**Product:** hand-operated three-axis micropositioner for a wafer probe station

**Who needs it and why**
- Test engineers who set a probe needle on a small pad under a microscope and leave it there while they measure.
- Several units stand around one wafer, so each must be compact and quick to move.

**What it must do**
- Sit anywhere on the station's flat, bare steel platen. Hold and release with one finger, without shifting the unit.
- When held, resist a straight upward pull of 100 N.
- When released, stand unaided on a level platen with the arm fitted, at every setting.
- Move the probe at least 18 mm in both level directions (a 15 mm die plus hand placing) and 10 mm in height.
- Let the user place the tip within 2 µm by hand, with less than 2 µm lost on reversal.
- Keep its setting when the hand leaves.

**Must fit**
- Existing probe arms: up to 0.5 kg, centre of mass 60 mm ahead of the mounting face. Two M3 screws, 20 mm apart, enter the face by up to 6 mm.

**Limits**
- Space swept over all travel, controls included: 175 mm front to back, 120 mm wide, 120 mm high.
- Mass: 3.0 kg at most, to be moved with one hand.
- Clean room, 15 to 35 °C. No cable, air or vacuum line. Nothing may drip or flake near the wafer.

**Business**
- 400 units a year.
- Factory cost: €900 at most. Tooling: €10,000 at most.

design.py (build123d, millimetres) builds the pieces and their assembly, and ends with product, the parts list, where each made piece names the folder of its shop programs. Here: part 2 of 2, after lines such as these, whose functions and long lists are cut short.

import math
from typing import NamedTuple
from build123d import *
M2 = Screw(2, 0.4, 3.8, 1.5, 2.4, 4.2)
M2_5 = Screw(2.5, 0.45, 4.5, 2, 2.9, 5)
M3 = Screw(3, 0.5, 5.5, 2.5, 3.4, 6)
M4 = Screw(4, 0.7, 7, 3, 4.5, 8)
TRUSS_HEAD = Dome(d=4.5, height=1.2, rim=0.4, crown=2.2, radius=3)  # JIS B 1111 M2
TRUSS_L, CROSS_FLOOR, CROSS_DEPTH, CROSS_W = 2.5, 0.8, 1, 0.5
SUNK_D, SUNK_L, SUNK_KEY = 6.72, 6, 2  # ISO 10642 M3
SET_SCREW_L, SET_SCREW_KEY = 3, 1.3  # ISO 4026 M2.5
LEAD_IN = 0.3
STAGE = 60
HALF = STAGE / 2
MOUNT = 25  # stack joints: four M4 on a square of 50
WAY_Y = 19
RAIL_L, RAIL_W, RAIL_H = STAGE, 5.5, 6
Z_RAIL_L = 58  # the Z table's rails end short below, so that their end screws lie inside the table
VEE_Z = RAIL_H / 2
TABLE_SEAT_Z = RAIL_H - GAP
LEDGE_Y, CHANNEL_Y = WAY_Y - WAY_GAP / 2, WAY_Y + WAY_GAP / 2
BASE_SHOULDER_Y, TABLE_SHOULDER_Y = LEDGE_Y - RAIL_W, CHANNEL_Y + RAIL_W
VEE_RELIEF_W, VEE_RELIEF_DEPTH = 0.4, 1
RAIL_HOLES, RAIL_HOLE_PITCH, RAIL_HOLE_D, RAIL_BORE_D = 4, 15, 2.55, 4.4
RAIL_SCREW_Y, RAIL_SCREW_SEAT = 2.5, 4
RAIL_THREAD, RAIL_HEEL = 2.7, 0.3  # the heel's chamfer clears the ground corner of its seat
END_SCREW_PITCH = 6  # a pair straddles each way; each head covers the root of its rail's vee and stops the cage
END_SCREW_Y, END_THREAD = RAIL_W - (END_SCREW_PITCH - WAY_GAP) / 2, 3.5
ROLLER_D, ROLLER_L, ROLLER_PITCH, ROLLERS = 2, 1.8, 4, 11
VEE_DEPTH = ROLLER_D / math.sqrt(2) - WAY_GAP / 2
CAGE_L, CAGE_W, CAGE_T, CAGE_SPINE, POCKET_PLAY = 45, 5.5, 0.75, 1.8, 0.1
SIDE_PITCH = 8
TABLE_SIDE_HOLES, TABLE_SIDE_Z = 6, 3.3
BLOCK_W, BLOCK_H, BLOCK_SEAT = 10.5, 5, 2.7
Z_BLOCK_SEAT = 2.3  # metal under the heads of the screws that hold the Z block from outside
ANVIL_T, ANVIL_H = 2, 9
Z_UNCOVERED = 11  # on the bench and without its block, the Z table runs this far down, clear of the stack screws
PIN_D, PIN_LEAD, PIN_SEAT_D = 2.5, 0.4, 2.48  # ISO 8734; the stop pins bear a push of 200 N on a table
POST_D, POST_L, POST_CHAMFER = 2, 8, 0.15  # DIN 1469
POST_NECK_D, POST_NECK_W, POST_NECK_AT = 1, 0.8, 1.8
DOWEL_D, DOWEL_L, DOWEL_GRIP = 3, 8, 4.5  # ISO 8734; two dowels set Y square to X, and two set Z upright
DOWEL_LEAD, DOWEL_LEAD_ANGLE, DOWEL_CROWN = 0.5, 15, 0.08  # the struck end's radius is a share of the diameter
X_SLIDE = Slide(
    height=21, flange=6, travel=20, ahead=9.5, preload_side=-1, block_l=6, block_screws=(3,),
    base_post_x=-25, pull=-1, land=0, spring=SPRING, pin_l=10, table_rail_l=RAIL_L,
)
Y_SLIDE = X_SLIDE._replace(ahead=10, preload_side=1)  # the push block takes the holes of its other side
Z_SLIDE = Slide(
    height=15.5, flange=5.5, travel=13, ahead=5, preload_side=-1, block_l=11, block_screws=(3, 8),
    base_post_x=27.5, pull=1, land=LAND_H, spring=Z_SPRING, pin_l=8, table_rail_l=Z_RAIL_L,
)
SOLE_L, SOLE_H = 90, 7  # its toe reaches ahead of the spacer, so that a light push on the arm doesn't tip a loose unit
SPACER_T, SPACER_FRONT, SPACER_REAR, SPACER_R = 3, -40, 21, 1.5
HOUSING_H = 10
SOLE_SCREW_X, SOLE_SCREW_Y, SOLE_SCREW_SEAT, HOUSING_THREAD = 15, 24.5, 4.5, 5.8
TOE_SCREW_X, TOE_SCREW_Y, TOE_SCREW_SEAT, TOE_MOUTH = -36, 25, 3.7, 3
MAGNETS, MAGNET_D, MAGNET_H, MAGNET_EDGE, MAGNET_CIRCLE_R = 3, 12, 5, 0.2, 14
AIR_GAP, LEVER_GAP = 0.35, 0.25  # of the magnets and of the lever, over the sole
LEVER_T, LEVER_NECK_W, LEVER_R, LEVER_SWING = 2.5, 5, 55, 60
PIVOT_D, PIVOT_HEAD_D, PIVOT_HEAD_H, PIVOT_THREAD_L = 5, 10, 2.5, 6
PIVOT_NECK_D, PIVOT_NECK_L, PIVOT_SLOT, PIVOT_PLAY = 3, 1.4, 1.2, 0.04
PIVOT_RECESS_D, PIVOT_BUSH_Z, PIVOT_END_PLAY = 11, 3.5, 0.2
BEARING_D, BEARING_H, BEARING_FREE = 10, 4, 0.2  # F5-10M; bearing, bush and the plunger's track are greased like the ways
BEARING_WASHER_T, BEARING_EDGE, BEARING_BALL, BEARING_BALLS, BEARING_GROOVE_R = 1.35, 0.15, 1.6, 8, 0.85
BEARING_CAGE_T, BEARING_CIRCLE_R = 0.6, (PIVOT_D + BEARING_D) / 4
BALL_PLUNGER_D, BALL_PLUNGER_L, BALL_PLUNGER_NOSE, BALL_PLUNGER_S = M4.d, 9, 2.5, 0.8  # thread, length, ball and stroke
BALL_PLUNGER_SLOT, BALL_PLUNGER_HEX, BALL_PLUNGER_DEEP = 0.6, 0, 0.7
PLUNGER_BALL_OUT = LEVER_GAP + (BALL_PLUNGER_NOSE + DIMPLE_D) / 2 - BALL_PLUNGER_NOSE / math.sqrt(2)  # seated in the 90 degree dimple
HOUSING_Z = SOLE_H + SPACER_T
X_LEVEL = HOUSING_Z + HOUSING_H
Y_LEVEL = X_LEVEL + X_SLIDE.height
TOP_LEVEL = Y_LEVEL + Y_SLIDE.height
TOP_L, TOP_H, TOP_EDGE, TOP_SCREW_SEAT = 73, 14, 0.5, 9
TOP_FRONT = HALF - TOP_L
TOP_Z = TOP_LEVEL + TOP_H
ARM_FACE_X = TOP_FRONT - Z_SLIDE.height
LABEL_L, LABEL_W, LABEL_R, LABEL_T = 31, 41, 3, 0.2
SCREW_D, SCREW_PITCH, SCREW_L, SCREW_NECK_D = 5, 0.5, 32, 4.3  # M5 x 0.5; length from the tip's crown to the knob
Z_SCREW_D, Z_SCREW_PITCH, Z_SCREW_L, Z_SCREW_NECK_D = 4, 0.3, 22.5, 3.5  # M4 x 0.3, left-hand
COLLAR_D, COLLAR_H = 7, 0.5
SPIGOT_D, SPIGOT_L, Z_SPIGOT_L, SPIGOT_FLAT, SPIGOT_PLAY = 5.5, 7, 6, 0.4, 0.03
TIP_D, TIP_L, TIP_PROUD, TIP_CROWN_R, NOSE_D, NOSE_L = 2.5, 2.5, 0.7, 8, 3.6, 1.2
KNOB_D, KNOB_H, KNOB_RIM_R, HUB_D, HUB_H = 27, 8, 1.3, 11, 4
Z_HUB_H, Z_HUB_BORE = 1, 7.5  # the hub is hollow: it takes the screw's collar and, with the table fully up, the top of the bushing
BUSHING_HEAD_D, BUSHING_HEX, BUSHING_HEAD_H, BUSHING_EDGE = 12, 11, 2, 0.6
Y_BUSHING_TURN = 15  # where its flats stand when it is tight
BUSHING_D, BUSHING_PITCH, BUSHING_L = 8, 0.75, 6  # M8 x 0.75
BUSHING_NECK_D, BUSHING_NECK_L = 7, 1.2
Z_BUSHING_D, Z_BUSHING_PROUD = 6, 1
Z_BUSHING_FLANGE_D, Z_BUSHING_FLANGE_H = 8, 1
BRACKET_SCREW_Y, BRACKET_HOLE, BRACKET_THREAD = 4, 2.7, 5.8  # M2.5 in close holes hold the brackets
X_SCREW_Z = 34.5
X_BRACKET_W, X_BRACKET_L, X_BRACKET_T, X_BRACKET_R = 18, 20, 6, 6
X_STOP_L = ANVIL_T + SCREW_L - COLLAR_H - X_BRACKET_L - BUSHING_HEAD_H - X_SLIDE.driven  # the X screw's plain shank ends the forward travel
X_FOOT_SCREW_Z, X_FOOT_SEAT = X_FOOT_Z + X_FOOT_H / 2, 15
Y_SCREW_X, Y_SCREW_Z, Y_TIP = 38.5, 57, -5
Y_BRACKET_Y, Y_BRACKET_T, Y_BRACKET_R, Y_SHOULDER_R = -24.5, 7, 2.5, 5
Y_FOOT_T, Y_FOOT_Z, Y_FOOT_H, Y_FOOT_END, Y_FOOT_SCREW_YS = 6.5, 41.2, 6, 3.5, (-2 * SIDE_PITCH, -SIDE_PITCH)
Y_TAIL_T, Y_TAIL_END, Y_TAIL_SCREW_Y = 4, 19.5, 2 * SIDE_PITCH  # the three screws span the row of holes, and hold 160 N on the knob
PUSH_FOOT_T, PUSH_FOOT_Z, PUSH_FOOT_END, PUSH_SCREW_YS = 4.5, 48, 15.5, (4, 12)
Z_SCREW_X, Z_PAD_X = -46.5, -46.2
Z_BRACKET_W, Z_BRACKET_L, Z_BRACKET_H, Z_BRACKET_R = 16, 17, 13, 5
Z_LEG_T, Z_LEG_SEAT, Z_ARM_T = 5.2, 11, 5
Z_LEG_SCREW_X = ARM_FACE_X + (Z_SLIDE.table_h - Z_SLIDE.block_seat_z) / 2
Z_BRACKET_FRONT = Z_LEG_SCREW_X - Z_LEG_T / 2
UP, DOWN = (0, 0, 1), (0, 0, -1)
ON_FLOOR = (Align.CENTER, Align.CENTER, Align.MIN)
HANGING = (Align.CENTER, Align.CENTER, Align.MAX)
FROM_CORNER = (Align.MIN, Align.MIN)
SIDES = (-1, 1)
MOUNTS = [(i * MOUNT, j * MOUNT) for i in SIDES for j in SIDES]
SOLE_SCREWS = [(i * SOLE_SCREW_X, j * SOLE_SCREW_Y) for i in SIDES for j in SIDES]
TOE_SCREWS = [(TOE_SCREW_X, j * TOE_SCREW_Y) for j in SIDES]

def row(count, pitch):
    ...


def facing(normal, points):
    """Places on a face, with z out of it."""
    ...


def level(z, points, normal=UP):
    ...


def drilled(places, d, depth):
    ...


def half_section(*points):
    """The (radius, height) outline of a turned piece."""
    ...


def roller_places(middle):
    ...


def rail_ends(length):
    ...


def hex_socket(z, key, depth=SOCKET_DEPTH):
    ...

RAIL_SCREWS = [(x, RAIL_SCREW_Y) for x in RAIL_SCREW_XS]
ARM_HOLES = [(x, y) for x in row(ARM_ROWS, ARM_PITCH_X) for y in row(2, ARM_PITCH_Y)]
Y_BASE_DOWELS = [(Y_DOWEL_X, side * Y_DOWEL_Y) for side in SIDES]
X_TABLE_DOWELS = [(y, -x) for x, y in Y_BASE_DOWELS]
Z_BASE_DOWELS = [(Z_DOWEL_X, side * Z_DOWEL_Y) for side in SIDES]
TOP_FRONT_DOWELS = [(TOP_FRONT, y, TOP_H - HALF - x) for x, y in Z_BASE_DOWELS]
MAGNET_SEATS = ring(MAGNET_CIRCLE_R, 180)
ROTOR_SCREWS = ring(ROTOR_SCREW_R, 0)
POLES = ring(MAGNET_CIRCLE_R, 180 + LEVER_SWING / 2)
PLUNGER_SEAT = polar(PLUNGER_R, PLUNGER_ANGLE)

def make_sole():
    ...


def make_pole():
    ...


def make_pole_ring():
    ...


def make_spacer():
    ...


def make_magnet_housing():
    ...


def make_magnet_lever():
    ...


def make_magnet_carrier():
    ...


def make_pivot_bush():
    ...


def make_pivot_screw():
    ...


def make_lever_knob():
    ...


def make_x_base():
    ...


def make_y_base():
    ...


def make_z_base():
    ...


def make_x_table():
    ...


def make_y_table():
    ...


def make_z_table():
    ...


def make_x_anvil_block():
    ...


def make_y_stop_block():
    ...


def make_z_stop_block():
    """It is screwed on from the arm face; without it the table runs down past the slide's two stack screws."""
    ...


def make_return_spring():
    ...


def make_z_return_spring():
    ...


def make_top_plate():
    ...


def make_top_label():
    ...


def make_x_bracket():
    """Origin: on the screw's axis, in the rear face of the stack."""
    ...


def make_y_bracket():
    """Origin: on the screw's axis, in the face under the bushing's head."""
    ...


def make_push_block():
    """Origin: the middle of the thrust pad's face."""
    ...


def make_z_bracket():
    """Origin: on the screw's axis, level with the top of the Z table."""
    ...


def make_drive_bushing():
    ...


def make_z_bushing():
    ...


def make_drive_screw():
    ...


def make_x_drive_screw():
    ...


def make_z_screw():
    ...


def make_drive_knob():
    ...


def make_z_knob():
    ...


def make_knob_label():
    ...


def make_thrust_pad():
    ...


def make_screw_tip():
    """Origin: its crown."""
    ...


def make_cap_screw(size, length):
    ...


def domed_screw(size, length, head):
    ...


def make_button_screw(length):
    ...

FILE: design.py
def make_end_screw():
    blank = domed_screw(M2, TRUSS_L, TRUSS_HEAD)
    mouth, top, floor = TRUSS_HEAD.crown / 2, TRUSS_HEAD.height, TRUSS_HEAD.height - CROSS_DEPTH
    with BuildPart() as screw:
        add(blank)
        with BuildSketch(Plane.XZ, Plane.YZ):  # cross recess
            Polygon((-CROSS_FLOOR / 2, floor), (CROSS_FLOOR / 2, floor), (mouth, top), (-mouth, top), align=None)
        extrude(amount=CROSS_W / 2, both=True, mode=Mode.SUBTRACT)
    return screw.part


def make_lever_screw():
    section = half_section((0, 0), (SUNK_D / 2, 0), (M3.d / 2, (M3.d - SUNK_D) / 2), (M3.d / 2, -SUNK_L), (0, -SUNK_L))
    with BuildPart() as screw:
        revolve(section, Axis.Z)
        chamfer(screw.edges().group_by(Axis.Z)[0], LEAD_IN)
        hex_socket(0, SUNK_KEY)
    return screw.part


def make_set_screw():
    with BuildPart() as screw:
        Cylinder(M2_5.d / 2, SET_SCREW_L, align=HANGING)
        chamfer(screw.edges().group_by(Axis.Z)[0], LEAD_IN)
        hex_socket(0, SET_SCREW_KEY)
    return screw.part


def make_spring_post():
    with BuildPart() as post:
        Cylinder(POST_D / 2, POST_L, align=ON_FLOOR)
        chamfer(post.edges().filter_by(GeomType.CIRCLE), POST_CHAMFER)
        with BuildSketch(Plane.XY.offset(POST_L - POST_NECK_AT)):
            Circle(POST_D)
            Circle(POST_NECK_D / 2, mode=Mode.SUBTRACT)
        extrude(amount=POST_NECK_W / 2, both=True, mode=Mode.SUBTRACT)
    return post.part


def make_dowel(d, length, lead):
    with BuildPart() as dowel:
        with Locations((0, 0, lead)):
            Cylinder(d / 2, length - lead, align=ON_FLOOR)
        fillet(dowel.edges().sort_by(Axis.Z)[-1], DOWEL_CROWN * d)
        Cone(d / 2 - lead * math.tan(math.radians(DOWEL_LEAD_ANGLE)), d / 2, lead, align=ON_FLOOR)
    return dowel.part


def make_v_rail(length=RAIL_L):
    """Origin: the middle of its heel, where seat and back meet."""
    with BuildPart() as rail:
        with BuildSketch(Plane.YZ) as section:
            Rectangle(RAIL_W, RAIL_H, align=FROM_CORNER)
            chamfer(section.vertices().sort_by_distance((0, 0))[0], RAIL_HEEL)
            with Locations((RAIL_W, VEE_Z)):
                RegularPolygon(VEE_DEPTH, 4, mode=Mode.SUBTRACT)  # 90 degree raceway
                Rectangle(2 * VEE_RELIEF_DEPTH, VEE_RELIEF_W, mode=Mode.SUBTRACT)
        extrude(amount=length / 2, both=True)
        with Locations(*level(RAIL_H, RAIL_SCREWS)):
            CounterBoreHole(RAIL_HOLE_D / 2, RAIL_BORE_D / 2, RAIL_H - RAIL_SCREW_SEAT)
        drilled(rail_ends(length), M2.d, END_THREAD)
    return rail.part


def make_roller_cage():
    """Each pocket wraps its roller, holds it captive and sets its tilt. The square spine lies in both vees, and its ends meet the end screws."""
    with BuildPart() as cage:
        with BuildSketch(Plane.YZ):
            Rectangle(CAGE_T, CAGE_W)
            Rectangle(CAGE_SPINE, CAGE_SPINE, rotation=45)
        extrude(amount=CAGE_L / 2, both=True)
        with Locations(*roller_places(Location())):
            Cylinder((ROLLER_D + POCKET_PLAY) / 2, ROLLER_L + POCKET_PLAY, mode=Mode.SUBTRACT)
    return cage.part


def make_roller():
    with BuildPart() as roller:
        Cylinder(ROLLER_D / 2, ROLLER_L)
    return roller.part


def make_magnet():
    with BuildPart() as magnet:
        Cylinder(MAGNET_D / 2, MAGNET_H, align=ON_FLOOR)
        chamfer(magnet.edges().filter_by(GeomType.CIRCLE), MAGNET_EDGE)
    return magnet.part


def make_bearing_washer(bore, outside):
    """Origin: the middle of its back."""
    with BuildPart() as washer:
        Cylinder(outside / 2, BEARING_WASHER_T, align=ON_FLOOR)
        Hole(bore / 2)
        chamfer(washer.edges().group_by(Axis.Z)[0], BEARING_EDGE)
        with Locations((0, 0, (BEARING_H - BEARING_BALL) / 2 + BEARING_GROOVE_R)):
            Torus(BEARING_CIRCLE_R, BEARING_GROOVE_R, mode=Mode.SUBTRACT)
    return washer.part


def make_bearing_balls():
    with BuildPart() as balls:
        Cylinder((BEARING_D - BEARING_FREE) / 2, BEARING_CAGE_T)
        Hole((PIVOT_D + BEARING_FREE) / 2)
        with PolarLocations(BEARING_CIRCLE_R, BEARING_BALLS):
            Sphere(BEARING_BALL / 2)
    return balls.part


def make_ball_plunger_body():
    r = BALL_PLUNGER_NOSE / 2
    lip = 0.12 * r
    mouth = math.sqrt(r * r - max(0, r - BALL_PLUNGER_S - lip) ** 2) + 0.02
    with BuildPart() as body:
        with Locations((0, 0, -BALL_PLUNGER_L / 2)):
            Cylinder(BALL_PLUNGER_D / 2, BALL_PLUNGER_L)
        chamfer(body.edges().filter_by(GeomType.CIRCLE), 0.08 * BALL_PLUNGER_D)
        with Locations((0, 0, -lip / 2)):
            Cylinder(mouth, lip, mode=Mode.SUBTRACT)  # rolled in, keeps the ball
        with Locations((0, 0, -lip - 0.3 * BALL_PLUNGER_L)):
            Cylinder(r + 0.05, 0.6 * BALL_PLUNGER_L, mode=Mode.SUBTRACT)  # room for the spring
        if BALL_PLUNGER_SLOT:
            with Locations((0, 0, BALL_PLUNGER_DEEP / 2 - BALL_PLUNGER_L)):
                Box(2 * BALL_PLUNGER_D, BALL_PLUNGER_SLOT, BALL_PLUNGER_DEEP, mode=Mode.SUBTRACT)
        else:
            with BuildSketch(Plane.XY.offset(-BALL_PLUNGER_L)):
                RegularPolygon(BALL_PLUNGER_HEX / 2, 6, major_radius=False)
            extrude(amount=BALL_PLUNGER_DEEP, mode=Mode.SUBTRACT)
    return body.part


def make_ball_plunger_ball():
    with BuildPart() as ball:
        with Locations((0, 0, BALL_PLUNGER_S - BALL_PLUNGER_NOSE / 2)):
            Sphere(BALL_PLUNGER_NOSE / 2)
    return ball.part


# Places

FLIP = Rot(180, 0, 0)
ROTOR = Pos(0, 0, SOLE_H + LEVER_GAP) * Rot(0, 0, LEVER_SWING / 2)
DETENT = ROTOR * Pos(*PLUNGER_SEAT) * FLIP
X_FRAME = Plane((0, 0, X_LEVEL), x_dir=(-1, 0, 0), z_dir=UP).location
Y_FRAME = Plane((0, 0, Y_LEVEL), x_dir=(0, 1, 0), z_dir=UP).location
Z_FRAME = Plane((TOP_FRONT, 0, TOP_Z - HALF), x_dir=DOWN, z_dir=(-1, 0, 0)).location
SLIDES = [(X_SLIDE, X_FRAME), (Y_SLIDE, Y_FRAME), (Z_SLIDE, Z_FRAME)]
X_DRIVE = Plane((HALF + ANVIL_T, 0, X_SCREW_Z), x_dir=DOWN, z_dir=(1, 0, 0)).location
Y_DRIVE = Plane((Y_SCREW_X, Y_TIP, Y_SCREW_Z), x_dir=DOWN, z_dir=(0, -1, 0)).location
Z_DRIVE = Plane((Z_SCREW_X, 0, TOP_Z), x_dir=(0, 1, 0), z_dir=UP).location
DRIVES = [X_DRIVE, Y_DRIVE, Z_DRIVE]
Y_FOOT_SCREWS = facing((1, 0, 0), [(HALF + Y_FOOT_T, y, Y_LEVEL + Y_SLIDE.base_side_z) for y in Y_FOOT_SCREW_YS])
Y_TAIL_SCREW = Plane((HALF + Y_TAIL_T, Y_TAIL_SCREW_Y, Y_LEVEL + Y_SLIDE.base_side_z), z_dir=(1, 0, 0)).location
PUSH_SCREWS = facing((1, 0, 0), [(HALF + PUSH_FOOT_T, y, Y_LEVEL + Y_SLIDE.table_z + TABLE_SIDE_Z) for y in PUSH_SCREW_YS])
DOWEL_SEATS = [
    *[X_FRAME * place for place in level(X_SLIDE.height, X_TABLE_DOWELS)],
    *[Pos(0, 0, TOP_LEVEL) * place for place in facing((-1, 0, 0), TOP_FRONT_DOWELS)],
]


def rail_places(s, frame):
    """The base's two rails, then the table's."""
    turns = (Rot(0, 0, 180), Rot(0, 0, 0))
    seats = (Pos(0, BASE_SHOULDER_Y, s.flange), Pos(0, TABLE_SHOULDER_Y, s.flange + RAIL_H) * FLIP)
    return [frame * Pos(x, 0, 0) * turn * seat for x, seat in zip((0, s.table_rail_x), seats) for turn in turns]


def end_screw_places(s, frame):
    """In the base's rails, then in the table's: a pair at the drive end, and a pair at the far end."""
    return [
        frame * place
        for y, length in zip(row(2, END_SCREW_PITCH), (RAIL_L, s.table_rail_l)) for end, x in zip(SIDES, (-HALF, length - HALF))
        for place in facing((end, 0, 0), [(x, side * (WAY_Y + y), s.flange + VEE_Z) for side in SIDES])
    ]


def way_places(s, frame):
    return [frame * Pos(0, side * WAY_Y, s.flange + VEE_Z) for side in SIDES]


def pin_places(s, frame):
    """The stop pin that stands in the base, then the one that hangs from the table."""
    mouths = [Pos(s.base_pin_x, 0, s.flange), Pos(s.table_pin_x, 0, s.table_z + s.block_seat_z) * FLIP]
    return [frame * mouth * Pos(0, 0, -s.pin_l / 2) for mouth in mouths]


def post_places(s, frame):
    """The base's two spring posts, then the table's."""
    sunk = Pos(0, 0, POST_NECK_AT - POST_L)
    return [frame * Pos(x, y, s.spring_z) * turn * sunk for posts, turn in ((s.base_posts, Rot(0, 0, 0)), (s.table_posts, FLIP)) for x, y in posts]


def spring_places(s, frame):
    """From the base's post toward the table's, with the hooks square to the posts."""
    start = s.base_post_x + s.pull * (s.spring.fitted - s.spring.span) / 2
    return [frame * Pos(start, side * s.spring.y, s.spring_z) * Rot(0, -90 * s.pull, 90) for side in SIDES]


def block_place(s, frame):
    return frame * Pos(-HALF, 0, s.table_z + s.block_seat_z - BLOCK_H)


def block_screw_places(s, frame):
    head = Pos(0, 0, BLOCK_H + Z_BLOCK_SEAT) if s is Z_SLIDE else Pos(0, 0, BLOCK_H - BLOCK_SEAT) * FLIP
    return [block_place(s, frame) * Pos(x, 0, 0) * head for x in s.block_screws]


def preload_places(s, frame):
    heads = [(x, s.preload_side * (TABLE_SHOULDER_Y + SET_SCREW_L), s.table_z + TABLE_SIDE_Z) for x in row(TABLE_SIDE_HOLES, SIDE_PITCH)]
    return [frame * place for place in facing((0, s.preload_side, 0), heads)]


def knob_screw_place(z):
    return Pos(SPIGOT_D / 2 - SPIGOT_FLAT + SET_SCREW_L, 0, z) * Rot(0, 90, 0)


if __name__ == "__main__":
    pole, pole_ring, magnet, lever_screw = make_pole(), make_pole_ring(), make_magnet(), make_lever_screw()
    v_rail, roller_cage, roller, end_screw, set_screw = make_v_rail(), make_roller_cage(), make_roller(), make_end_screw(), make_set_screw()
    stop_pin, z_stop_pin = (make_dowel(PIN_D, s.pin_l, PIN_LEAD) for s in (X_SLIDE, Z_SLIDE))
    spring_post, return_spring, z_return_spring = make_spring_post(), make_return_spring(), make_z_return_spring()
    drive_bushing, drive_knob, screw_tip, thrust_pad = make_drive_bushing(), make_drive_knob(), make_screw_tip(), make_thrust_pad()
    m2x6, dowel = make_cap_screw(M2, 6), make_dowel(DOWEL_D, DOWEL_L, DOWEL_LEAD)
    m2_5x6, m2_5x8, m2_5x10, m2_5x16, m2_5x20 = (make_cap_screw(M2_5, length) for length in (6, 8, 10, 16, 20))
    m4x10, m4x14 = (make_cap_screw(M4, length) for length in (10, 14))
    stack_screw, z_stack_screw = (make_button_screw(length) for length in (8, 12))
    z_table_rail = make_v_rail(Z_RAIL_L)
    rails = [place for s, frame in SLIDES for place in rail_places(s, frame)]
    ways = [place for s, frame in SLIDES for place in way_places(s, frame)]

    assembly = Compound(children=[
        Location() * make_sole(),  # Sole-1
        *[Pos(x, y) * pole_ring for x, y in POLES],  # Pole ring
        *[Pos(x, y) * pole for x, y in POLES],  # Pole
        Pos(0, 0, SOLE_H) * make_spacer(),  # Spacer-1
        Pos(0, 0, HOUSING_Z) * make_magnet_housing(),  # Magnet housing-1
        *[place * m4x10 for place in level(SOLE_SCREW_SEAT, SOLE_SCREWS, DOWN)],  # Sole screw
        *[place * m2_5x6 for place in level(TOE_SCREW_SEAT, TOE_SCREWS, DOWN)],  # Spacer screw
        ROTOR * make_magnet_lever(),  # Magnet lever-1
        ROTOR * Pos(0, 0, LEVER_T) * make_magnet_carrier(),  # Magnet carrier-1
        *[ROTOR * Pos(x, y, AIR_GAP - LEVER_GAP) * magnet for x, y in MAGNET_SEATS],  # Magnet
        ROTOR * Pos(LEVER_R, 0, LEVER_T) * make_lever_knob(),  # Lever knob-1
        *[ROTOR * place * lever_screw for place in level(0, [*ROTOR_SCREWS, (LEVER_R, 0)], DOWN)],  # Lever screw
        ROTOR * Pos(0, 0, LEVER_T + PIVOT_BUSH_Z) * make_pivot_bush(),  # Pivot bush-1
        Pos(0, 0, SOLE_H) * make_bearing_washer(PIVOT_D, BEARING_D - BEARING_FREE),  # Thrust bearing shaft washer-1
        Pos(0, 0, SOLE_H + BEARING_H / 2) * make_bearing_balls(),  # Thrust bearing balls-1
        Pos(0, 0, SOLE_H + BEARING_H) * FLIP * make_bearing_washer(PIVOT_D + BEARING_FREE, BEARING_D),  # Thrust bearing housing washer-1
        DETENT * make_ball_plunger_body(),  # Plunger body-1
        DETENT * Pos(0, 0, PLUNGER_BALL_OUT - BALL_PLUNGER_S) * make_ball_plunger_ball(),  # Plunger ball-1
        Pos(0, 0, SOLE_H) * make_pivot_screw(),  # Pivot screw-1
        X_FRAME * make_x_base(),  # X base-1
        Y_FRAME * make_y_base(),  # Y base-1
        Z_FRAME * make_z_base(),  # Z base-1
        X_FRAME * Pos(0, 0, X_SLIDE.table_z) * make_x_table(),  # X table-1
        Y_FRAME * Pos(0, 0, Y_SLIDE.table_z) * make_y_table(),  # Y table-1
        Z_FRAME * Pos(0, 0, Z_SLIDE.table_z) * make_z_table(),  # Z table-1
        *[frame * place * stack_screw for s, frame in SLIDES[:2] for place in level(s.mount_seat, MOUNTS)],  # Stack screw
        *[Z_FRAME * place * z_stack_screw for place in level(Z_SLIDE.mount_seat, MOUNTS[:2])],  # Z stack screw
        *[seat * Pos(0, 0, -DOWEL_GRIP) * dowel for seat in DOWEL_SEATS],  # Dowel
        *[rail * v_rail for rail in rails[:-2]],  # V rail
        *[rail * z_table_rail for rail in rails[-2:]],  # Z table rail
        *[rail * place * m2x6 for rail in rails for place in level(RAIL_SCREW_SEAT, RAIL_SCREWS)],  # Rail screw
        *[place * end_screw for s, frame in SLIDES for place in end_screw_places(s, frame)],  # End screw
        *[middle * roller_cage for middle in ways],  # Roller cage
        *[place * roller for middle in ways for place in roller_places(middle)],  # Roller
        *[place * set_screw for s, frame in SLIDES for place in preload_places(s, frame)],  # Preload screw
        *[place * stop_pin for s, frame in SLIDES[:2] for place in pin_places(s, frame)],  # Stop pin
        *[place * z_stop_pin for place in pin_places(Z_SLIDE, Z_FRAME)],  # Z stop pin
        *[place * spring_post for s, frame in SLIDES for place in post_places(s, frame)],  # Spring post
        *[place * return_spring for s, frame in SLIDES[:2] for place in spring_places(s, frame)],  # Return spring
        *[place * z_return_spring for place in spring_places(Z_SLIDE, Z_FRAME)],  # Z return spring
        block_place(X_SLIDE, X_FRAME) * make_x_anvil_block(),  # X anvil block-1
        block_place(Y_SLIDE, Y_FRAME) * make_y_stop_block(),  # Y stop block-1
        block_place(Z_SLIDE, Z_FRAME) * make_z_stop_block(),  # Z stop block-1
        *[place * m2x6 for s, frame in SLIDES for place in block_screw_places(s, frame)],  # Block screw
        Pos(0, 0, TOP_LEVEL) * make_top_plate(),  # Top plate-1
        *[place * m4x14 for place in level(TOP_LEVEL + TOP_SCREW_SEAT, MOUNTS)],  # Top screw
        Pos(0, 0, TOP_Z) * make_top_label(),  # Top label-1
        Pos(HALF, 0, X_SCREW_Z) * make_x_bracket(),  # X bracket-1
        *[place * m2_5x20 for place in facing((1, 0, 0), [(HALF + X_FOOT_SEAT, j * BRACKET_SCREW_Y, X_FOOT_SCREW_Z) for j in SIDES])],  # X bracket screw
        Pos(Y_SCREW_X, Y_BRACKET_Y, Y_SCREW_Z) * make_y_bracket(),  # Y bracket-1
        Pos(Y_SCREW_X, Y_TIP, Y_SCREW_Z) * make_push_block(),  # Push block-1
        *[place * m2_5x10 for place in Y_FOOT_SCREWS],  # Y bracket screw
        *[place * m2_5x8 for place in (*PUSH_SCREWS, Y_TAIL_SCREW)],  # Side screw
        Pos(Z_SCREW_X, 0, TOP_Z) * make_z_bracket(),  # Z bracket-1
        *[Pos(Z_LEG_SCREW_X, j * BRACKET_SCREW_Y, TOP_Z + Z_LEG_SEAT) * m2_5x16 for j in SIDES],  # Z bracket screw
        Pos(HALF + X_BRACKET_L, 0, X_SCREW_Z) * Rot(0, 90, 0) * drive_bushing,  # Drive bushing-1
        Pos(Y_SCREW_X, Y_BRACKET_Y, Y_SCREW_Z) * Rot(90, 0, Y_BUSHING_TURN) * drive_bushing,  # Drive bushing-2
        Z_DRIVE * Pos(0, 0, Z_BRACKET_H - Z_ARM_T) * make_z_bushing(),  # Z bushing-1
        Y_DRIVE * thrust_pad,  # Thrust pad-1
        Pos(Z_PAD_X, 0, TOP_Z) * thrust_pad,  # Thrust pad-2
        X_DRIVE * make_x_drive_screw(),  # X drive screw-1
        Y_DRIVE * make_drive_screw(),  # Drive screw-1
        Z_DRIVE * make_z_screw(),  # Z screw-1
        *[drive * screw_tip for drive in DRIVES],  # Screw tip
        *[drive * Pos(0, 0, SCREW_L) * drive_knob for drive in (X_DRIVE, Y_DRIVE)],  # Drive knob
        Z_DRIVE * Pos(0, 0, Z_SCREW_L - Z_HUB_H) * make_z_knob(),  # Z knob-1
        *[drive * knob_screw_place(SCREW_L + HUB_H / 2) * set_screw for drive in (X_DRIVE, Y_DRIVE)],  # Knob screw
        Z_DRIVE * knob_screw_place(Z_SCREW_L + KNOB_H / 2) * set_screw,  # Knob screw-3
        Z_DRIVE * Pos(0, 0, Z_SCREW_L + KNOB_H - LABEL_T) * make_knob_label(),  # Knob label-1
    ])

    def copies(name, count, first=0):
        return [f"{name}-{first + k + 1}" for k in range(count)]

    def point(place, x=0, y=0, z=0):
        return [round(v, 3) for v in (place * Pos(x, y, z)).position]

    def way(place, x=0, y=0, z=0):
        return [round(b - a, 3) for a, b in zip(point(place), point(place, x, y, z))]

    def put(names, side=UP, travel=30):
        return {"put": [names] if isinstance(names, str) else names, "from": list(side), "travel": travel}

    def aside(step, table, cages, shift):
        return {**step, "aside": {**dict.fromkeys(table, shift), **dict.fromkeys(cages, [v / 2 for v in shift])}}

    def turned(travel, pitch=SCREW_PITCH):
        return round(360 * travel / pitch)

    def made(name, material, finish, *threads):
        return {name: {"folder": name.lower().replace(" ", "_"), "material": material, "finish": finish, **({"threads": list(threads)} if threads else {})}}

    def thread(male, d, pitch, start, end):
        return {"male": male, "d": d, "pitch": pitch, "from": start, "to": end}

    def guide_rail(length, grams):
        return {
            "bought": f"crossed-roller guide rail, size 2, {RAIL_W} x {RAIL_H} x {length}, matched in fours, raceways parallel within 2 um and Ra 0.2, black chromed",
            "material": "bearing steel 100Cr6, 60 HRC", "finish": BLACK, "grams": grams,
            "threads": [thread(False, M2.d, M2.pitch, point(end), point(end, z=-END_THREAD)) for end in rail_ends(length)],
        }

    AXES = "xyz"
    BLOCKS = ["X anvil block-1", "Y stop block-1", "Z stop block-1"]
    PADS = ["X anvil block-1", "Thrust pad-1", "Thrust pad-2"]
    SCREWS = ["X drive screw-1", "Drive screw-1", "Z screw-1"]
    SHANKS = [SCREW_L - X_STOP_L, SCREW_L, Z_SCREW_L]
    BUSHINGS = ["Drive bushing-1", "Drive bushing-2", "Z bushing-1"]
    KNOBS = ["Drive knob-1", "Drive knob-2", "Z knob-1"]
    CARRIERS = ["frame", "x table", "y table"]
    rotor = ["Magnet carrier-1", "Pivot bush-1", "Magnet lever-1", "Lever knob-1", *copies("Lever screw", MAGNETS + 1), *copies("Magnet", MAGNETS)]
    bearing = ["Thrust bearing shaft washer-1", "Thrust bearing balls-1", "Thrust bearing housing washer-1"]
    plunger = ["Plunger body-1", "Plunger ball-1"]
    y_dowels, z_dowels = copies("Dowel", 2), copies("Dowel", 2, 2)
    y_bracket_screws = [*copies("Y bracket screw", 2), "Side screw-3"]
    bodies = {
        "frame": ["Sole-1", bearing[0]],
        "bearing balls": bearing[1:2],
        "magnet rotor": [*rotor, bearing[2], plunger[0]],
        "detent ball": plunger[1:],
        "x table": ["Y bracket-1", "Drive bushing-2", *y_bracket_screws, *y_dowels],
        "y table": ["Top plate-1", "Top label-1", *copies("Top screw", 4), "Push block-1", *copies("Side screw", 2), *copies("Thrust pad", 2), *z_dowels],
        "z table": ["Z bracket-1", "Z bushing-1", *copies("Z bracket screw", 2)],
    }
    joins = [
        # Rings and poles cure on a surface plate, flush with the sole's ground underside
        *[[f"Pole ring-{k + 1}", "Sole-1", "glue"] for k in range(MAGNETS)],
        *[[f"Pole-{k + 1}", f"Pole ring-{k + 1}", "glue"] for k in range(MAGNETS)],
        *[[name, "Magnet carrier-1", "glue"] for name in copies("Magnet", MAGNETS)],
        *[[name, "X table-1", "press"] for name in y_dowels],
        *[[name, "Top plate-1", "press"] for name in z_dowels],
        # Both bushes bear on their flanges and are set in retaining compound, for a press fit would close their bores
        ["Pivot bush-1", "Magnet carrier-1", "glue"],
        ["Z bushing-1", "Z bracket-1", "glue"],
        ["Thrust pad-1", "Push block-1", "glue"],
        ["Thrust pad-2", "Z base-1", "glue"],
        ["Top label-1", "Top plate-1", "glue"],
        ["Knob label-1", "Z knob-1", "glue"],
    ]
    joints = [
        {
            "name": "magnet lever", "type": "hinge", "on": "frame", "moves": "magnet rotor", "at": [0, 0, HOUSING_Z], "axis": list(UP),
            "range": [-LEVER_SWING, 0], "holds_by": ["Plunger ball-1", "Sole-1"],
        },
        {
            "name": "detent", "type": "slide", "on": "magnet rotor", "moves": "detent ball", "at": point(DETENT), "axis": list(UP),
            "range": [round(PLUNGER_BALL_OUT - BALL_PLUNGER_S, 3), round(PLUNGER_BALL_OUT, 3)],
        },
        {"name": "bearing balls", "type": "hinge", "on": "frame", "moves": "bearing balls", "at": [0, 0, SOLE_H + BEARING_H / 2], "axis": list(UP)},
    ]
    stops = [{"joint": "magnet lever", "at": end, "between": ["Magnet lever-1", "Spacer-1"]} for end in (-LEVER_SWING, 0)]
    followers = [{"joint": "detent", "between": ["Plunger ball-1", "Sole-1"], "toward": -1}]
    couples, springs, slide_steps, drive_steps = [], [], [], []

    for k, (a, (s, frame), drive) in enumerate(zip(AXES, SLIDES, DRIVES)):
        base, table, tip = f"{a.upper()} base-1", f"{a.upper()} table-1", f"Screw tip-{k + 1}"
        fixed, moving = CARRIERS[k], f"{a} table"
        along, back, out, inward = way(frame, x=1), way(frame, x=-1), way(frame, z=1), way(frame, z=-1)
        stack_screws = copies("Z stack screw", 2) if s is Z_SLIDE else copies("Stack screw", 4, 4 * k)
        block_screws = copies("Block screw", len(s.block_screws), k)
        preload_screws = copies("Preload screw", TABLE_SIDE_HOLES, TABLE_SIDE_HOLES * k)
        coils = copies("Z return spring", 2) if s is Z_SLIDE else copies("Return spring", 2, 2 * k)
        per_plate = {"V rail": 2, "Rail screw": 2 * RAIL_HOLES, "End screw": 4, "Spring post": 2}
        on_base, on_table = ({name: copies(name, n, n * (2 * k + half)) for name, n in per_plate.items()} for half in (0, 1))
        if s is Z_SLIDE:
            on_table["V rail"] = copies("Z table rail", 2)
        base_pin, table_pin = copies("Z stop pin", 2) if s is Z_SLIDE else copies("Stop pin", 2, 2 * k)
        base_pins, table_pins = [*on_base["Spring post"], base_pin], [*on_table["Spring post"], table_pin]
        on_rollers = [table, table_pin, *preload_screws, *sum(on_table.values(), [])]
        bodies[fixed] += [base, base_pin, *stack_screws, *sum(on_base.values(), []), *coils]
        bodies[moving] += [*on_rollers, BLOCKS[k], *block_screws]
        bodies[f"{a} screw"] = [SCREWS[k], tip, KNOBS[k], f"Knob screw-{k + 1}"]
        joins += [[pin, holder, "press"] for holder, pins in ((base, base_pins), (table, table_pins)) for pin in pins]
        joins += [[tip, SCREWS[k], "glue"]]

        # The springs keep the table on the screw's tip; the base's stop pin runs between the block and the table's pin
        axis = [float(k == i) for i in range(3)]
        sense = along[k]
        at_pin, at_block = (sense * stop for stop in s.stops)
        pitch = -Z_SCREW_PITCH if s is Z_SLIDE else SCREW_PITCH
        wound_out = SHANKS[k] - COLLAR_H - s.driven
        turns = sorted(turned(end, pitch) for end in (-s.driven, wound_out))
        joints += [
            {"name": f"{a} axis", "type": "slide", "on": fixed, "moves": moving, "at": point(frame, z=s.flange + VEE_Z), "axis": axis, "range": sorted([at_pin, at_block])},
            {
                "name": f"{a} knob", "type": "screw", "on": moving if s is Z_SLIDE else fixed, "moves": f"{a} screw",
                "at": point(drive), "axis": way(drive, z=1), "pitch": pitch, "range": turns, "comes_out": True,
            },
        ]
        stops += [
            {"joint": f"{a} axis", "at": at_block, "between": [BLOCKS[k], base_pin]},
            {"joint": f"{a} axis", "at": at_pin, "between": [table_pin, base_pin]},
            {"joint": f"{a} knob", "at": turned(-s.driven, pitch), "between": [SCREWS[k], BUSHINGS[k]]},
        ]
        followers += [{"joint": f"{a} axis", "between": [tip, PADS[k]] if s is Z_SLIDE else [PADS[k], tip], "toward": int(sense * s.pull)}]
        for name, place in zip(coils, spring_places(s, frame)):
            springs.append({"copy": name, "from": [fixed, point(place)], "to": [moving, point(place, z=s.spring.fitted)]})

        # Each cage rolls half as far as its table; one that has crept stops at an end screw with all its rollers on the rails, and a full stroke sets it back
        cage_steps = []
        for j in range(2):
            cage, strip, rollers = f"{a} cage {j + 1}", f"Roller cage-{2 * k + j + 1}", copies("Roller", ROLLERS, ROLLERS * (2 * k + j))
            spin, first = f"{a} roller {j + 1}", roller_places(ways[2 * k + j])[0]
            bodies[cage], bodies[spin] = [strip, *rollers[1:]], rollers[:1]
            joints += [
                {"name": cage, "type": "slide", "on": fixed, "moves": cage, "at": point(ways[2 * k + j]), "axis": axis, "range": sorted([at_pin / 2, at_block / 2])},
                {"name": spin, "type": "hinge", "on": cage, "moves": spin, "at": point(first), "axis": way(first, z=1)},
            ]
            spin_per_mm = -SIDES[j] * sense * math.degrees(1 / ROLLER_D)
            couples += [
                {"follows": cage, "drive": f"{a} axis", "ratio": 0.5, "between": [rollers[0], on_table["V rail"][j]], "friction": True, "planet": True},
                {"follows": spin, "drive": f"{a} axis", "ratio": spin_per_mm, "between": [rollers[0], on_base["V rail"][j]], "friction": True, "planet": True},
            ]
            cage_steps.append(put([strip, *rollers], back, STAGE))

        # A slide is built and preloaded on the bench. All pins are pressed into the bare plates, so that no press force passes through the rollers
        dowels = y_dowels if s is X_SLIDE else []
        base_steps = [{"put": [base]}, put(base_pins, out), put(on_base["V rail"], out), put(on_base["Rail screw"], out)]
        table_steps = [{"put": [table]}, *[put(name, out) for name in dowels], put(table_pins, inward), put(on_table["V rail"], inward), put(on_table["Rail screw"], inward)]
        caged = [name for step in cage_steps for name in step["put"]]
        base_ends, table_ends = on_base["End screw"], on_table["End screw"]
        way_steps = [*cage_steps, put([*base_ends[:2], *table_ends[:2]], back, 10), put(base_ends[2:], along, 10), put(preload_screws, way(frame, y=s.preload_side), 10)]
        pushed = [name for name in on_rollers if name not in table_ends[2:]]
        # The springs are hooked on the posts at the block's end before the plates meet, and then drawn onto the other two, which stand in the well's open mouth.
        # The table is pushed aside for the stack screws, and gets its two far end screws after them
        if s is Z_SLIDE:
            closing = [*table_steps, put(coils, inward), {"group": "z base", "steps": base_steps}, put("@z base", inward)]
            fixing = [aside(put(stack_screws, out), pushed, caged, way(frame, x=Z_UNCOVERED)), put(BLOCKS[k], back), put(block_screws, out)]
        else:
            table_steps += [put(BLOCKS[k], inward), put(block_screws, inward)]
            closing = [*base_steps, put(coils, out), {"group": moving, "steps": table_steps}, put(f"@{moving}", out)]
            pushed += [BLOCKS[k], *block_screws, *dowels]
            fixing = [aside(put(pair, out), pushed, caged, way(frame, x=stop)) for pair, stop in zip((stack_screws[2:], stack_screws[:2]), s.stops)]
        slide_steps.append([{"group": f"{a} slide", "steps": [*closing, *way_steps]}, put(f"@{a} slide", out), *fixing, put(table_ends[2:], along, 10)])
        drive_steps += [
            {"group": f"{a} screw", "steps": [
                {"put": [SCREWS[k]]}, put(tip, way(drive, z=-1), 10), put(KNOBS[k], way(drive, z=1), 15), put(f"Knob screw-{k + 1}", way(drive, x=1), 15)]},
            put(f"@{a} screw", way(drive, z=1), 40),
        ]
    bodies["z screw"].append("Knob label-1")

    BLACK, NICKEL, BRIGHT = "blackened steel", "nickel", "stainless steel"
    CAGED_ROLLERS = f"crossed-roller guide cage, size 2, {CAGE_L} long, with {ROLLERS} captive rollers"
    THRUST_BEARING = f"miniature thrust ball bearing F5-10M, {PIVOT_D} x {BEARING_D} x {BEARING_H}"
    PLUNGER = "ball plunger M4 x 9, slot, steel, 4 to 9 N"
    ARM_FACE = [ARM_FACE_X, 0, TOP_Z - HALF]
    PAYLOAD_KG, PAYLOAD_REACH = 0.5, 60  # a probe arm with its probe, and its centre of mass ahead of the arm face
    GROUND, GROUND_RA, MILLED, SEAT_RA, DOWEL_POSITION, PIN_POSITION = 0.01, 0.4, 0.05, 0.8, 0.03, 0.1
    RAIL_SEAT = 0.004  # a plate's ledges and shoulders are ground in one holding

    def ground(*spots, place=GROUND):
        return [{"at": list(spot), "place": place, "ra": GROUND_RA} for spot in spots]

    def drawing(datums, *features, general="fH"):
        return {"general": f"ISO 2768-{general}", "datums": [list(spot) for spot in datums], "features": list(features)}

    def reamed(size, *spots, position=DOWEL_POSITION):
        return [{"at": list(spot), "size": size, "position": position, "ra": SEAT_RA} for spot in spots]

    # Joint faces, rail seats and dowel holes set how straight and square the axes run
    tolerances = {
        "Sole": drawing([(MOUNT, 0, 0), (0, -HALF, SOLE_H / 2), (HALF, 0, SOLE_H / 2)], *ground((MOUNT, 0, SOLE_H))),
        "Spacer": drawing([(-HALF, 0, 0), (0, -HALF, SPACER_T / 2), (SPACER_FRONT, 0, SPACER_T / 2)], *ground((-HALF, 0, SPACER_T)), general="mK"),
        "Magnet housing": drawing([(MOUNT, 0, 0), (0, -HALF, HOUSING_H / 2), (HALF, 0, HOUSING_H / 2)], *ground((0, 0, HOUSING_H))),
        "Top plate": drawing([(0, 0, 0), (TOP_FRONT, 0, TOP_H / 2), (0, -HALF, TOP_H / 2)], *ground((TOP_FRONT, 0, TOP_H / 2))),
        "Z bracket": drawing(
            [(Z_LEG_SCREW_X - Z_SCREW_X, 0, 0), (Z_BRACKET_FRONT - Z_SCREW_X, 0, Z_ARM_T), (Z_LEG_SCREW_X - Z_SCREW_X, -Z_BRACKET_W / 2, Z_ARM_T)],
            {"at": [0, 0, Z_BRACKET_H - Z_ARM_T / 2], "size": "H7", "position": MILLED, "ra": SEAT_RA},
        ),
    }
    for a, (s, _) in zip(AXES.upper(), SLIDES):
        x, side = 0, -s.preload_side
        tolerances[f"{a} base"] = drawing(
            [(x, LEDGE_Y, 0), (x, BASE_SHOULDER_Y, s.flange + 1), (-HALF, WAY_Y, s.base_side_z)],
            *ground(*[(x, j * (BASE_SHOULDER_Y + RAIL_SCREW_Y), s.flange) for j in SIDES], (x, -BASE_SHOULDER_Y, s.flange + 1), place=RAIL_SEAT),
            {"at": [SIDE_PITCH / 2, HALF, s.base_side_z], "place": MILLED},
            *reamed("H7", (s.base_pin_x, 0, s.flange / 2), position=PIN_POSITION),
        )
        tolerances[f"{a} table"] = drawing(
            [(x, WAY_Y, s.table_h), (x, side * TABLE_SHOULDER_Y, VEE_Z), (-HALF, WAY_Y, RAIL_H + 1)],
            *ground(*[(x, j * (TABLE_SHOULDER_Y - RAIL_SCREW_Y), TABLE_SEAT_Z) for j in SIDES], (x, side * TABLE_SHOULDER_Y, VEE_Z), place=RAIL_SEAT),
            {"at": [x, side * HALF, VEE_Z], "place": MILLED},
            *reamed("H7", (s.table_pin_x, 0, (s.block_seat_z + s.table_h) / 2), position=PIN_POSITION),
        )
    tolerances["X table"]["features"] += reamed("H7", *[(x, y, X_SLIDE.table_h - DOWEL_GRIP / 2) for x, y in X_TABLE_DOWELS])
    tolerances["Top plate"]["features"] += reamed("H7", *[(x + DOWEL_GRIP / 2, y, z) for x, y, z in TOP_FRONT_DOWELS])
    tolerances["Y base"]["features"] += reamed("JS7", (*Y_BASE_DOWELS[0], Y_SLIDE.flange / 2))
    tolerances["Z base"]["features"] += reamed("JS7", (*Z_BASE_DOWELS[0], Z_SLIDE.flange / 2))

    # Worked by hand alone: there is no supply, motor, sensor, cable or hose
    product = {
        "name": "Manual three-axis probe micropositioner",
        "yearly": 400,
        "pieces": {
            **made("Sole", "mild steel S235", NICKEL, thread(False, M4.d, M4.pitch, [0, 0, SOLE_H], [0, 0, 0])),
            **made("Pole", "free-cutting steel 11SMnPb30", NICKEL),
            **made("Pole ring", "brass C360", "brass"),
            **made("Spacer", "mild steel S235", "chrome"),
            **made("Magnet housing", "steel C45", BLACK),
            **made("Magnet lever", "stainless steel 304", BRIGHT),
            **made("Magnet carrier", "free-cutting steel 11SMnPb30", NICKEL),
            **made("Pivot bush", "phosphor bronze", "bronze"),
            **made("Pivot screw", "stainless steel 303", BRIGHT, thread(True, M4.d, M4.pitch, [0, 0, -PIVOT_NECK_L], [0, 0, -PIVOT_THREAD_L])),
            **made("Lever knob", "stainless steel 303", BRIGHT),
            **made("X base", "steel C45", BLACK),
            **made("Y base", "steel C45", BLACK),
            **made("Z base", "steel C45", BLACK),
            **made("X table", "steel C45", BLACK),
            **made("Y table", "steel C45", BLACK),
            **made("Z table", "steel C45", BLACK, *[thread(False, M3.d, M3.pitch, [x, y, Z_SLIDE.table_h], [x, y, RAIL_H]) for x, y in ARM_HOLES]),
            **made("X anvil block", "stainless steel 420", BRIGHT),
            **made("Y stop block", "stainless steel 303", BRIGHT),
            **made("Z stop block", "stainless steel 303", BRIGHT),
            **made("Return spring", "spring steel", "steel"),
            **made("Z return spring", "spring steel", "steel"),
            **made("Top plate", "steel C45", BLACK),
            **made("Top label", "PET", "#050505 plastic"),
            **made("X bracket", "steel C45", BLACK, thread(False, BUSHING_D, BUSHING_PITCH, [X_BRACKET_L, 0, 0], [X_BRACKET_L - X_BRACKET_T, 0, 0])),
            **made("Y bracket", "steel C45", BLACK, thread(False, BUSHING_D, BUSHING_PITCH, [0, 0, 0], [0, Y_BRACKET_T, 0])),
            **made("Push block", "steel C45", BLACK),
            **made("Z bracket", "steel C45", BLACK),
            **made(
                "Drive bushing", "brass C360", "brass",
                thread(True, BUSHING_D, BUSHING_PITCH, [0, 0, -BUSHING_NECK_L], [0, 0, -BUSHING_L]),
                thread(False, SCREW_D, SCREW_PITCH, [0, 0, BUSHING_HEAD_H], [0, 0, -BUSHING_L]),
            ),
            **made("Z bushing", "brass C360", "brass", thread(False, Z_SCREW_D, Z_SCREW_PITCH, [0, 0, Z_ARM_T + Z_BUSHING_PROUD], [0, 0, -Z_BUSHING_FLANGE_H])),
            **made("Drive screw", "stainless steel 17-4PH", BRIGHT, thread(True, SCREW_D, SCREW_PITCH, [0, 0, SCREW_L], [0, 0, TIP_PROUD + NOSE_L])),
            **made("X drive screw", "stainless steel 17-4PH", BRIGHT, thread(True, SCREW_D, SCREW_PITCH, [0, 0, SCREW_L - X_STOP_L], [0, 0, TIP_PROUD + NOSE_L])),
            **made("Z screw", "stainless steel 17-4PH", BRIGHT, thread(True, Z_SCREW_D, Z_SCREW_PITCH, [0, 0, Z_SCREW_L], [0, 0, TIP_PROUD + NOSE_L])),
            **made("Screw tip", "stainless steel 440C", BRIGHT),
            **made("Thrust pad", "tool steel O1", BLACK),
            **made("Drive knob", "brass C360", NICKEL),
            **made("Z knob", "brass C360", NICKEL),
            **made("Knob label", "PET", "#050505 plastic"),
            "Magnet": {"bought": "MAGNET 12x5"},
            "Thrust bearing shaft washer": {"bought": THRUST_BEARING, "material": "bearing steel 100Cr6, 60 HRC", "finish": "ground steel", "grams": 0.57},
            "Thrust bearing balls": {"bought": THRUST_BEARING, "material": "bearing steel 100Cr6 balls in a pressed steel cage", "finish": "steel", "grams": 0.31},
            "Thrust bearing housing washer": {"bought": THRUST_BEARING, "material": "bearing steel 100Cr6, 60 HRC", "finish": "ground steel", "grams": 0.58},
            "Plunger body": {
                "bought": PLUNGER, "material": "mild steel", "finish": BLACK, "grams": 0.67, "threads": [thread(True, M4.d, M4.pitch, [0, 0, -BALL_PLUNGER_L], [0, 0, 0])],
            },
            "Plunger ball": {"bought": PLUNGER, "material": "hardened steel", "finish": "ground steel", "grams": 0.064},
            "V rail": guide_rail(RAIL_L, 13.5),
            "Z table rail": guide_rail(Z_RAIL_L, 13),
            "Roller cage": {"bought": CAGED_ROLLERS, "material": "acetal (POM)", "finish": "black plastic", "grams": 0.3},
            "Roller": {"bought": CAGED_ROLLERS, "material": "bearing steel 100Cr6, 60 HRC", "finish": "ground steel", "grams": 0.044},
            "Stop pin": {"bought": "hardened dowel pin 2.5 m6 x 10, steel, ISO 8734", "material": "hardened steel, 60 HRC", "finish": "ground steel", "grams": 0.39},
            "Z stop pin": {"bought": "hardened dowel pin 2.5 m6 x 8, steel, ISO 8734", "material": "hardened steel, 60 HRC", "finish": "ground steel", "grams": 0.31},
            "Spring post": {"bought": "grooved pin with neck 2 x 8, steel, DIN 1469", "material": "steel", "finish": "steel", "grams": 0.19},
            "Dowel": {"bought": "hardened dowel pin 3 m6 x 8, steel, ISO 8734", "material": "hardened steel, 60 HRC", "finish": "ground steel", "grams": 0.44},
            "Sole screw": {"bought": "ISO4762 M4x10", "finish": BLACK},
            "Spacer screw": {"bought": "ISO4762 M2.5x6", "finish": BRIGHT},
            "Lever screw": {"bought": "ISO10642 M3x6", "finish": BRIGHT},
            "Stack screw": {"bought": "ISO7380 M4x8", "finish": BLACK},
            "Z stack screw": {"bought": "ISO7380 M4x12", "finish": BLACK},
            "Top screw": {"bought": "ISO4762 M4x14", "finish": BLACK},
            "Rail screw": {"bought": "ISO4762 M2x6", "finish": BLACK},
            "Block screw": {"bought": "ISO4762 M2x6", "finish": BLACK},
            "End screw": {
                "bought": f"truss head screw M2 x {TRUSS_L}, cross recess, head to JIS B 1111", "material": "steel", "finish": NICKEL, "grams": 0.16,
                "threads": [thread(True, M2.d, M2.pitch, [0, 0, 0], [0, 0, -TRUSS_L])],
            },
            "Preload screw": {"bought": "ISO4026 M2.5x3", "finish": BLACK},
            "Knob screw": {"bought": "ISO4026 M2.5x3", "finish": BLACK},
            "Side screw": {"bought": "ISO4762 M2.5x8", "finish": BLACK},
            "X bracket screw": {"bought": "ISO4762 M2.5x20", "finish": BLACK},
            "Y bracket screw": {"bought": "ISO4762 M2.5x10", "finish": BLACK},
            "Z bracket screw": {"bought": "ISO4762 M2.5x16", "finish": BLACK},
        },
        "bodies": bodies,
        "joins": joins,
        "joints": joints,
        "stops": stops,
        "couples": couples,
        "followers": followers,
        "springs": springs,
        "tolerances": tolerances,
        # With this payload, X fully forward, Z fully up and the magnet off, it tips forward only on a slope of 33 degrees; bare, of 48
        "tools": [{"on": "Z table-1", "at": ARM_FACE, "payload_kg": PAYLOAD_KG}],
        "carries": [{"on": ["Z table-1"], "newtons": 10 * PAYLOAD_KG}],
        "order": [
            {"put": ["Sole-1"]}, put(copies("Pole ring", MAGNETS)), put(copies("Pole", MAGNETS)),
            {"group": "magnet rotor", "steps": [
                {"put": ["Magnet carrier-1"]}, put("Pivot bush-1"), put("Magnet lever-1", DOWN), put(copies("Lever screw", MAGNETS), DOWN),
                put("Lever knob-1"), put(f"Lever screw-{MAGNETS + 1}", DOWN), put(copies("Magnet", MAGNETS), DOWN), put(bearing, DOWN)]},
            # Grease holds the bearing in its seat. The rotor is let down on plastic wedges, so that the magnets don't slam it onto the balls
            put("@magnet rotor"), put("Pivot screw-1"), put(plunger),
            put("Spacer-1"), put(copies("Spacer screw", 2), DOWN), put("Magnet housing-1"), put(copies("Sole screw", 4), DOWN),
            *slide_steps[0], *slide_steps[1],
            # The Z slide goes onto the top plate on the bench, where its table has room to run down past the screws
            {"group": "top plate", "steps": [{"put": ["Top plate-1"]}, put(z_dowels, (-1, 0, 0)), *slide_steps[2], put("Thrust pad-2")]},
            put("@top plate"), put(copies("Top screw", 4)),
            put("X bracket-1", (1, 0, 0)), put(copies("X bracket screw", 2), (1, 0, 0)), put("Drive bushing-1", (1, 0, 0)),
            {"group": "push block", "steps": [{"put": ["Push block-1"]}, put("Thrust pad-1", (0, -1, 0))]},
            put("@push block", (1, 0, 0)), put(copies("Side screw", 2), (1, 0, 0)),
            put("Y bracket-1", (1, 0, 0)), put(y_bracket_screws, (1, 0, 0)), put("Drive bushing-2", (0, -1, 0)),
            {"group": "z bracket", "steps": [{"put": ["Z bracket-1"]}, put("Z bushing-1", DOWN)]},
            put("@z bracket"), put(copies("Z bracket screw", 2)),
            *drive_steps, put(["Top label-1", "Knob label-1"]),
        ],
        "show": [
            {"move": {"magnet lever": -LEVER_SWING}, "seconds": 0.6},
            {"move": {"magnet lever": 0}, "seconds": 0.6},
            {"move": {"z knob": turned(7.5, Z_SCREW_PITCH)}, "seconds": 0.8},
            {"move": {"x knob": turned(9), "y knob": turned(9)}, "seconds": 0.8},
            {"move": {"x knob": turned(-9)}, "seconds": 1.1},
            {"move": {"y knob": turned(-9)}, "seconds": 1.1},
            {"move": {"z knob": turned(-4.5, Z_SCREW_PITCH)}, "seconds": 1.2},
            {"move": {"x knob": 0, "y knob": 0, "z knob": 0}, "seconds": 0.9},
        ],
        "spec": {
            "grams": 2720,
            "size": [None, None, 105.8],
            "mates": [["Z table-1", "M3"], ["Z table-1", "holes 20"], ["Sole-1", "steel platen", [0, 0, 0], list(DOWN)]],
            "loads": [{"on": "Z table-1", "newtons": 10 * PAYLOAD_KG, "way": list(DOWN), "at": [ARM_FACE_X - PAYLOAD_REACH, *ARM_FACE[1:]]}],
            "range_c": [15, 35],
            "work": [{"drive": f"{a} knob", "by": "finger", "out": f"{a} axis", "travel": s.travel, "newtons": 10 * PAYLOAD_KG} for a, (s, _) in zip(AXES, SLIDES)],
        },
    }
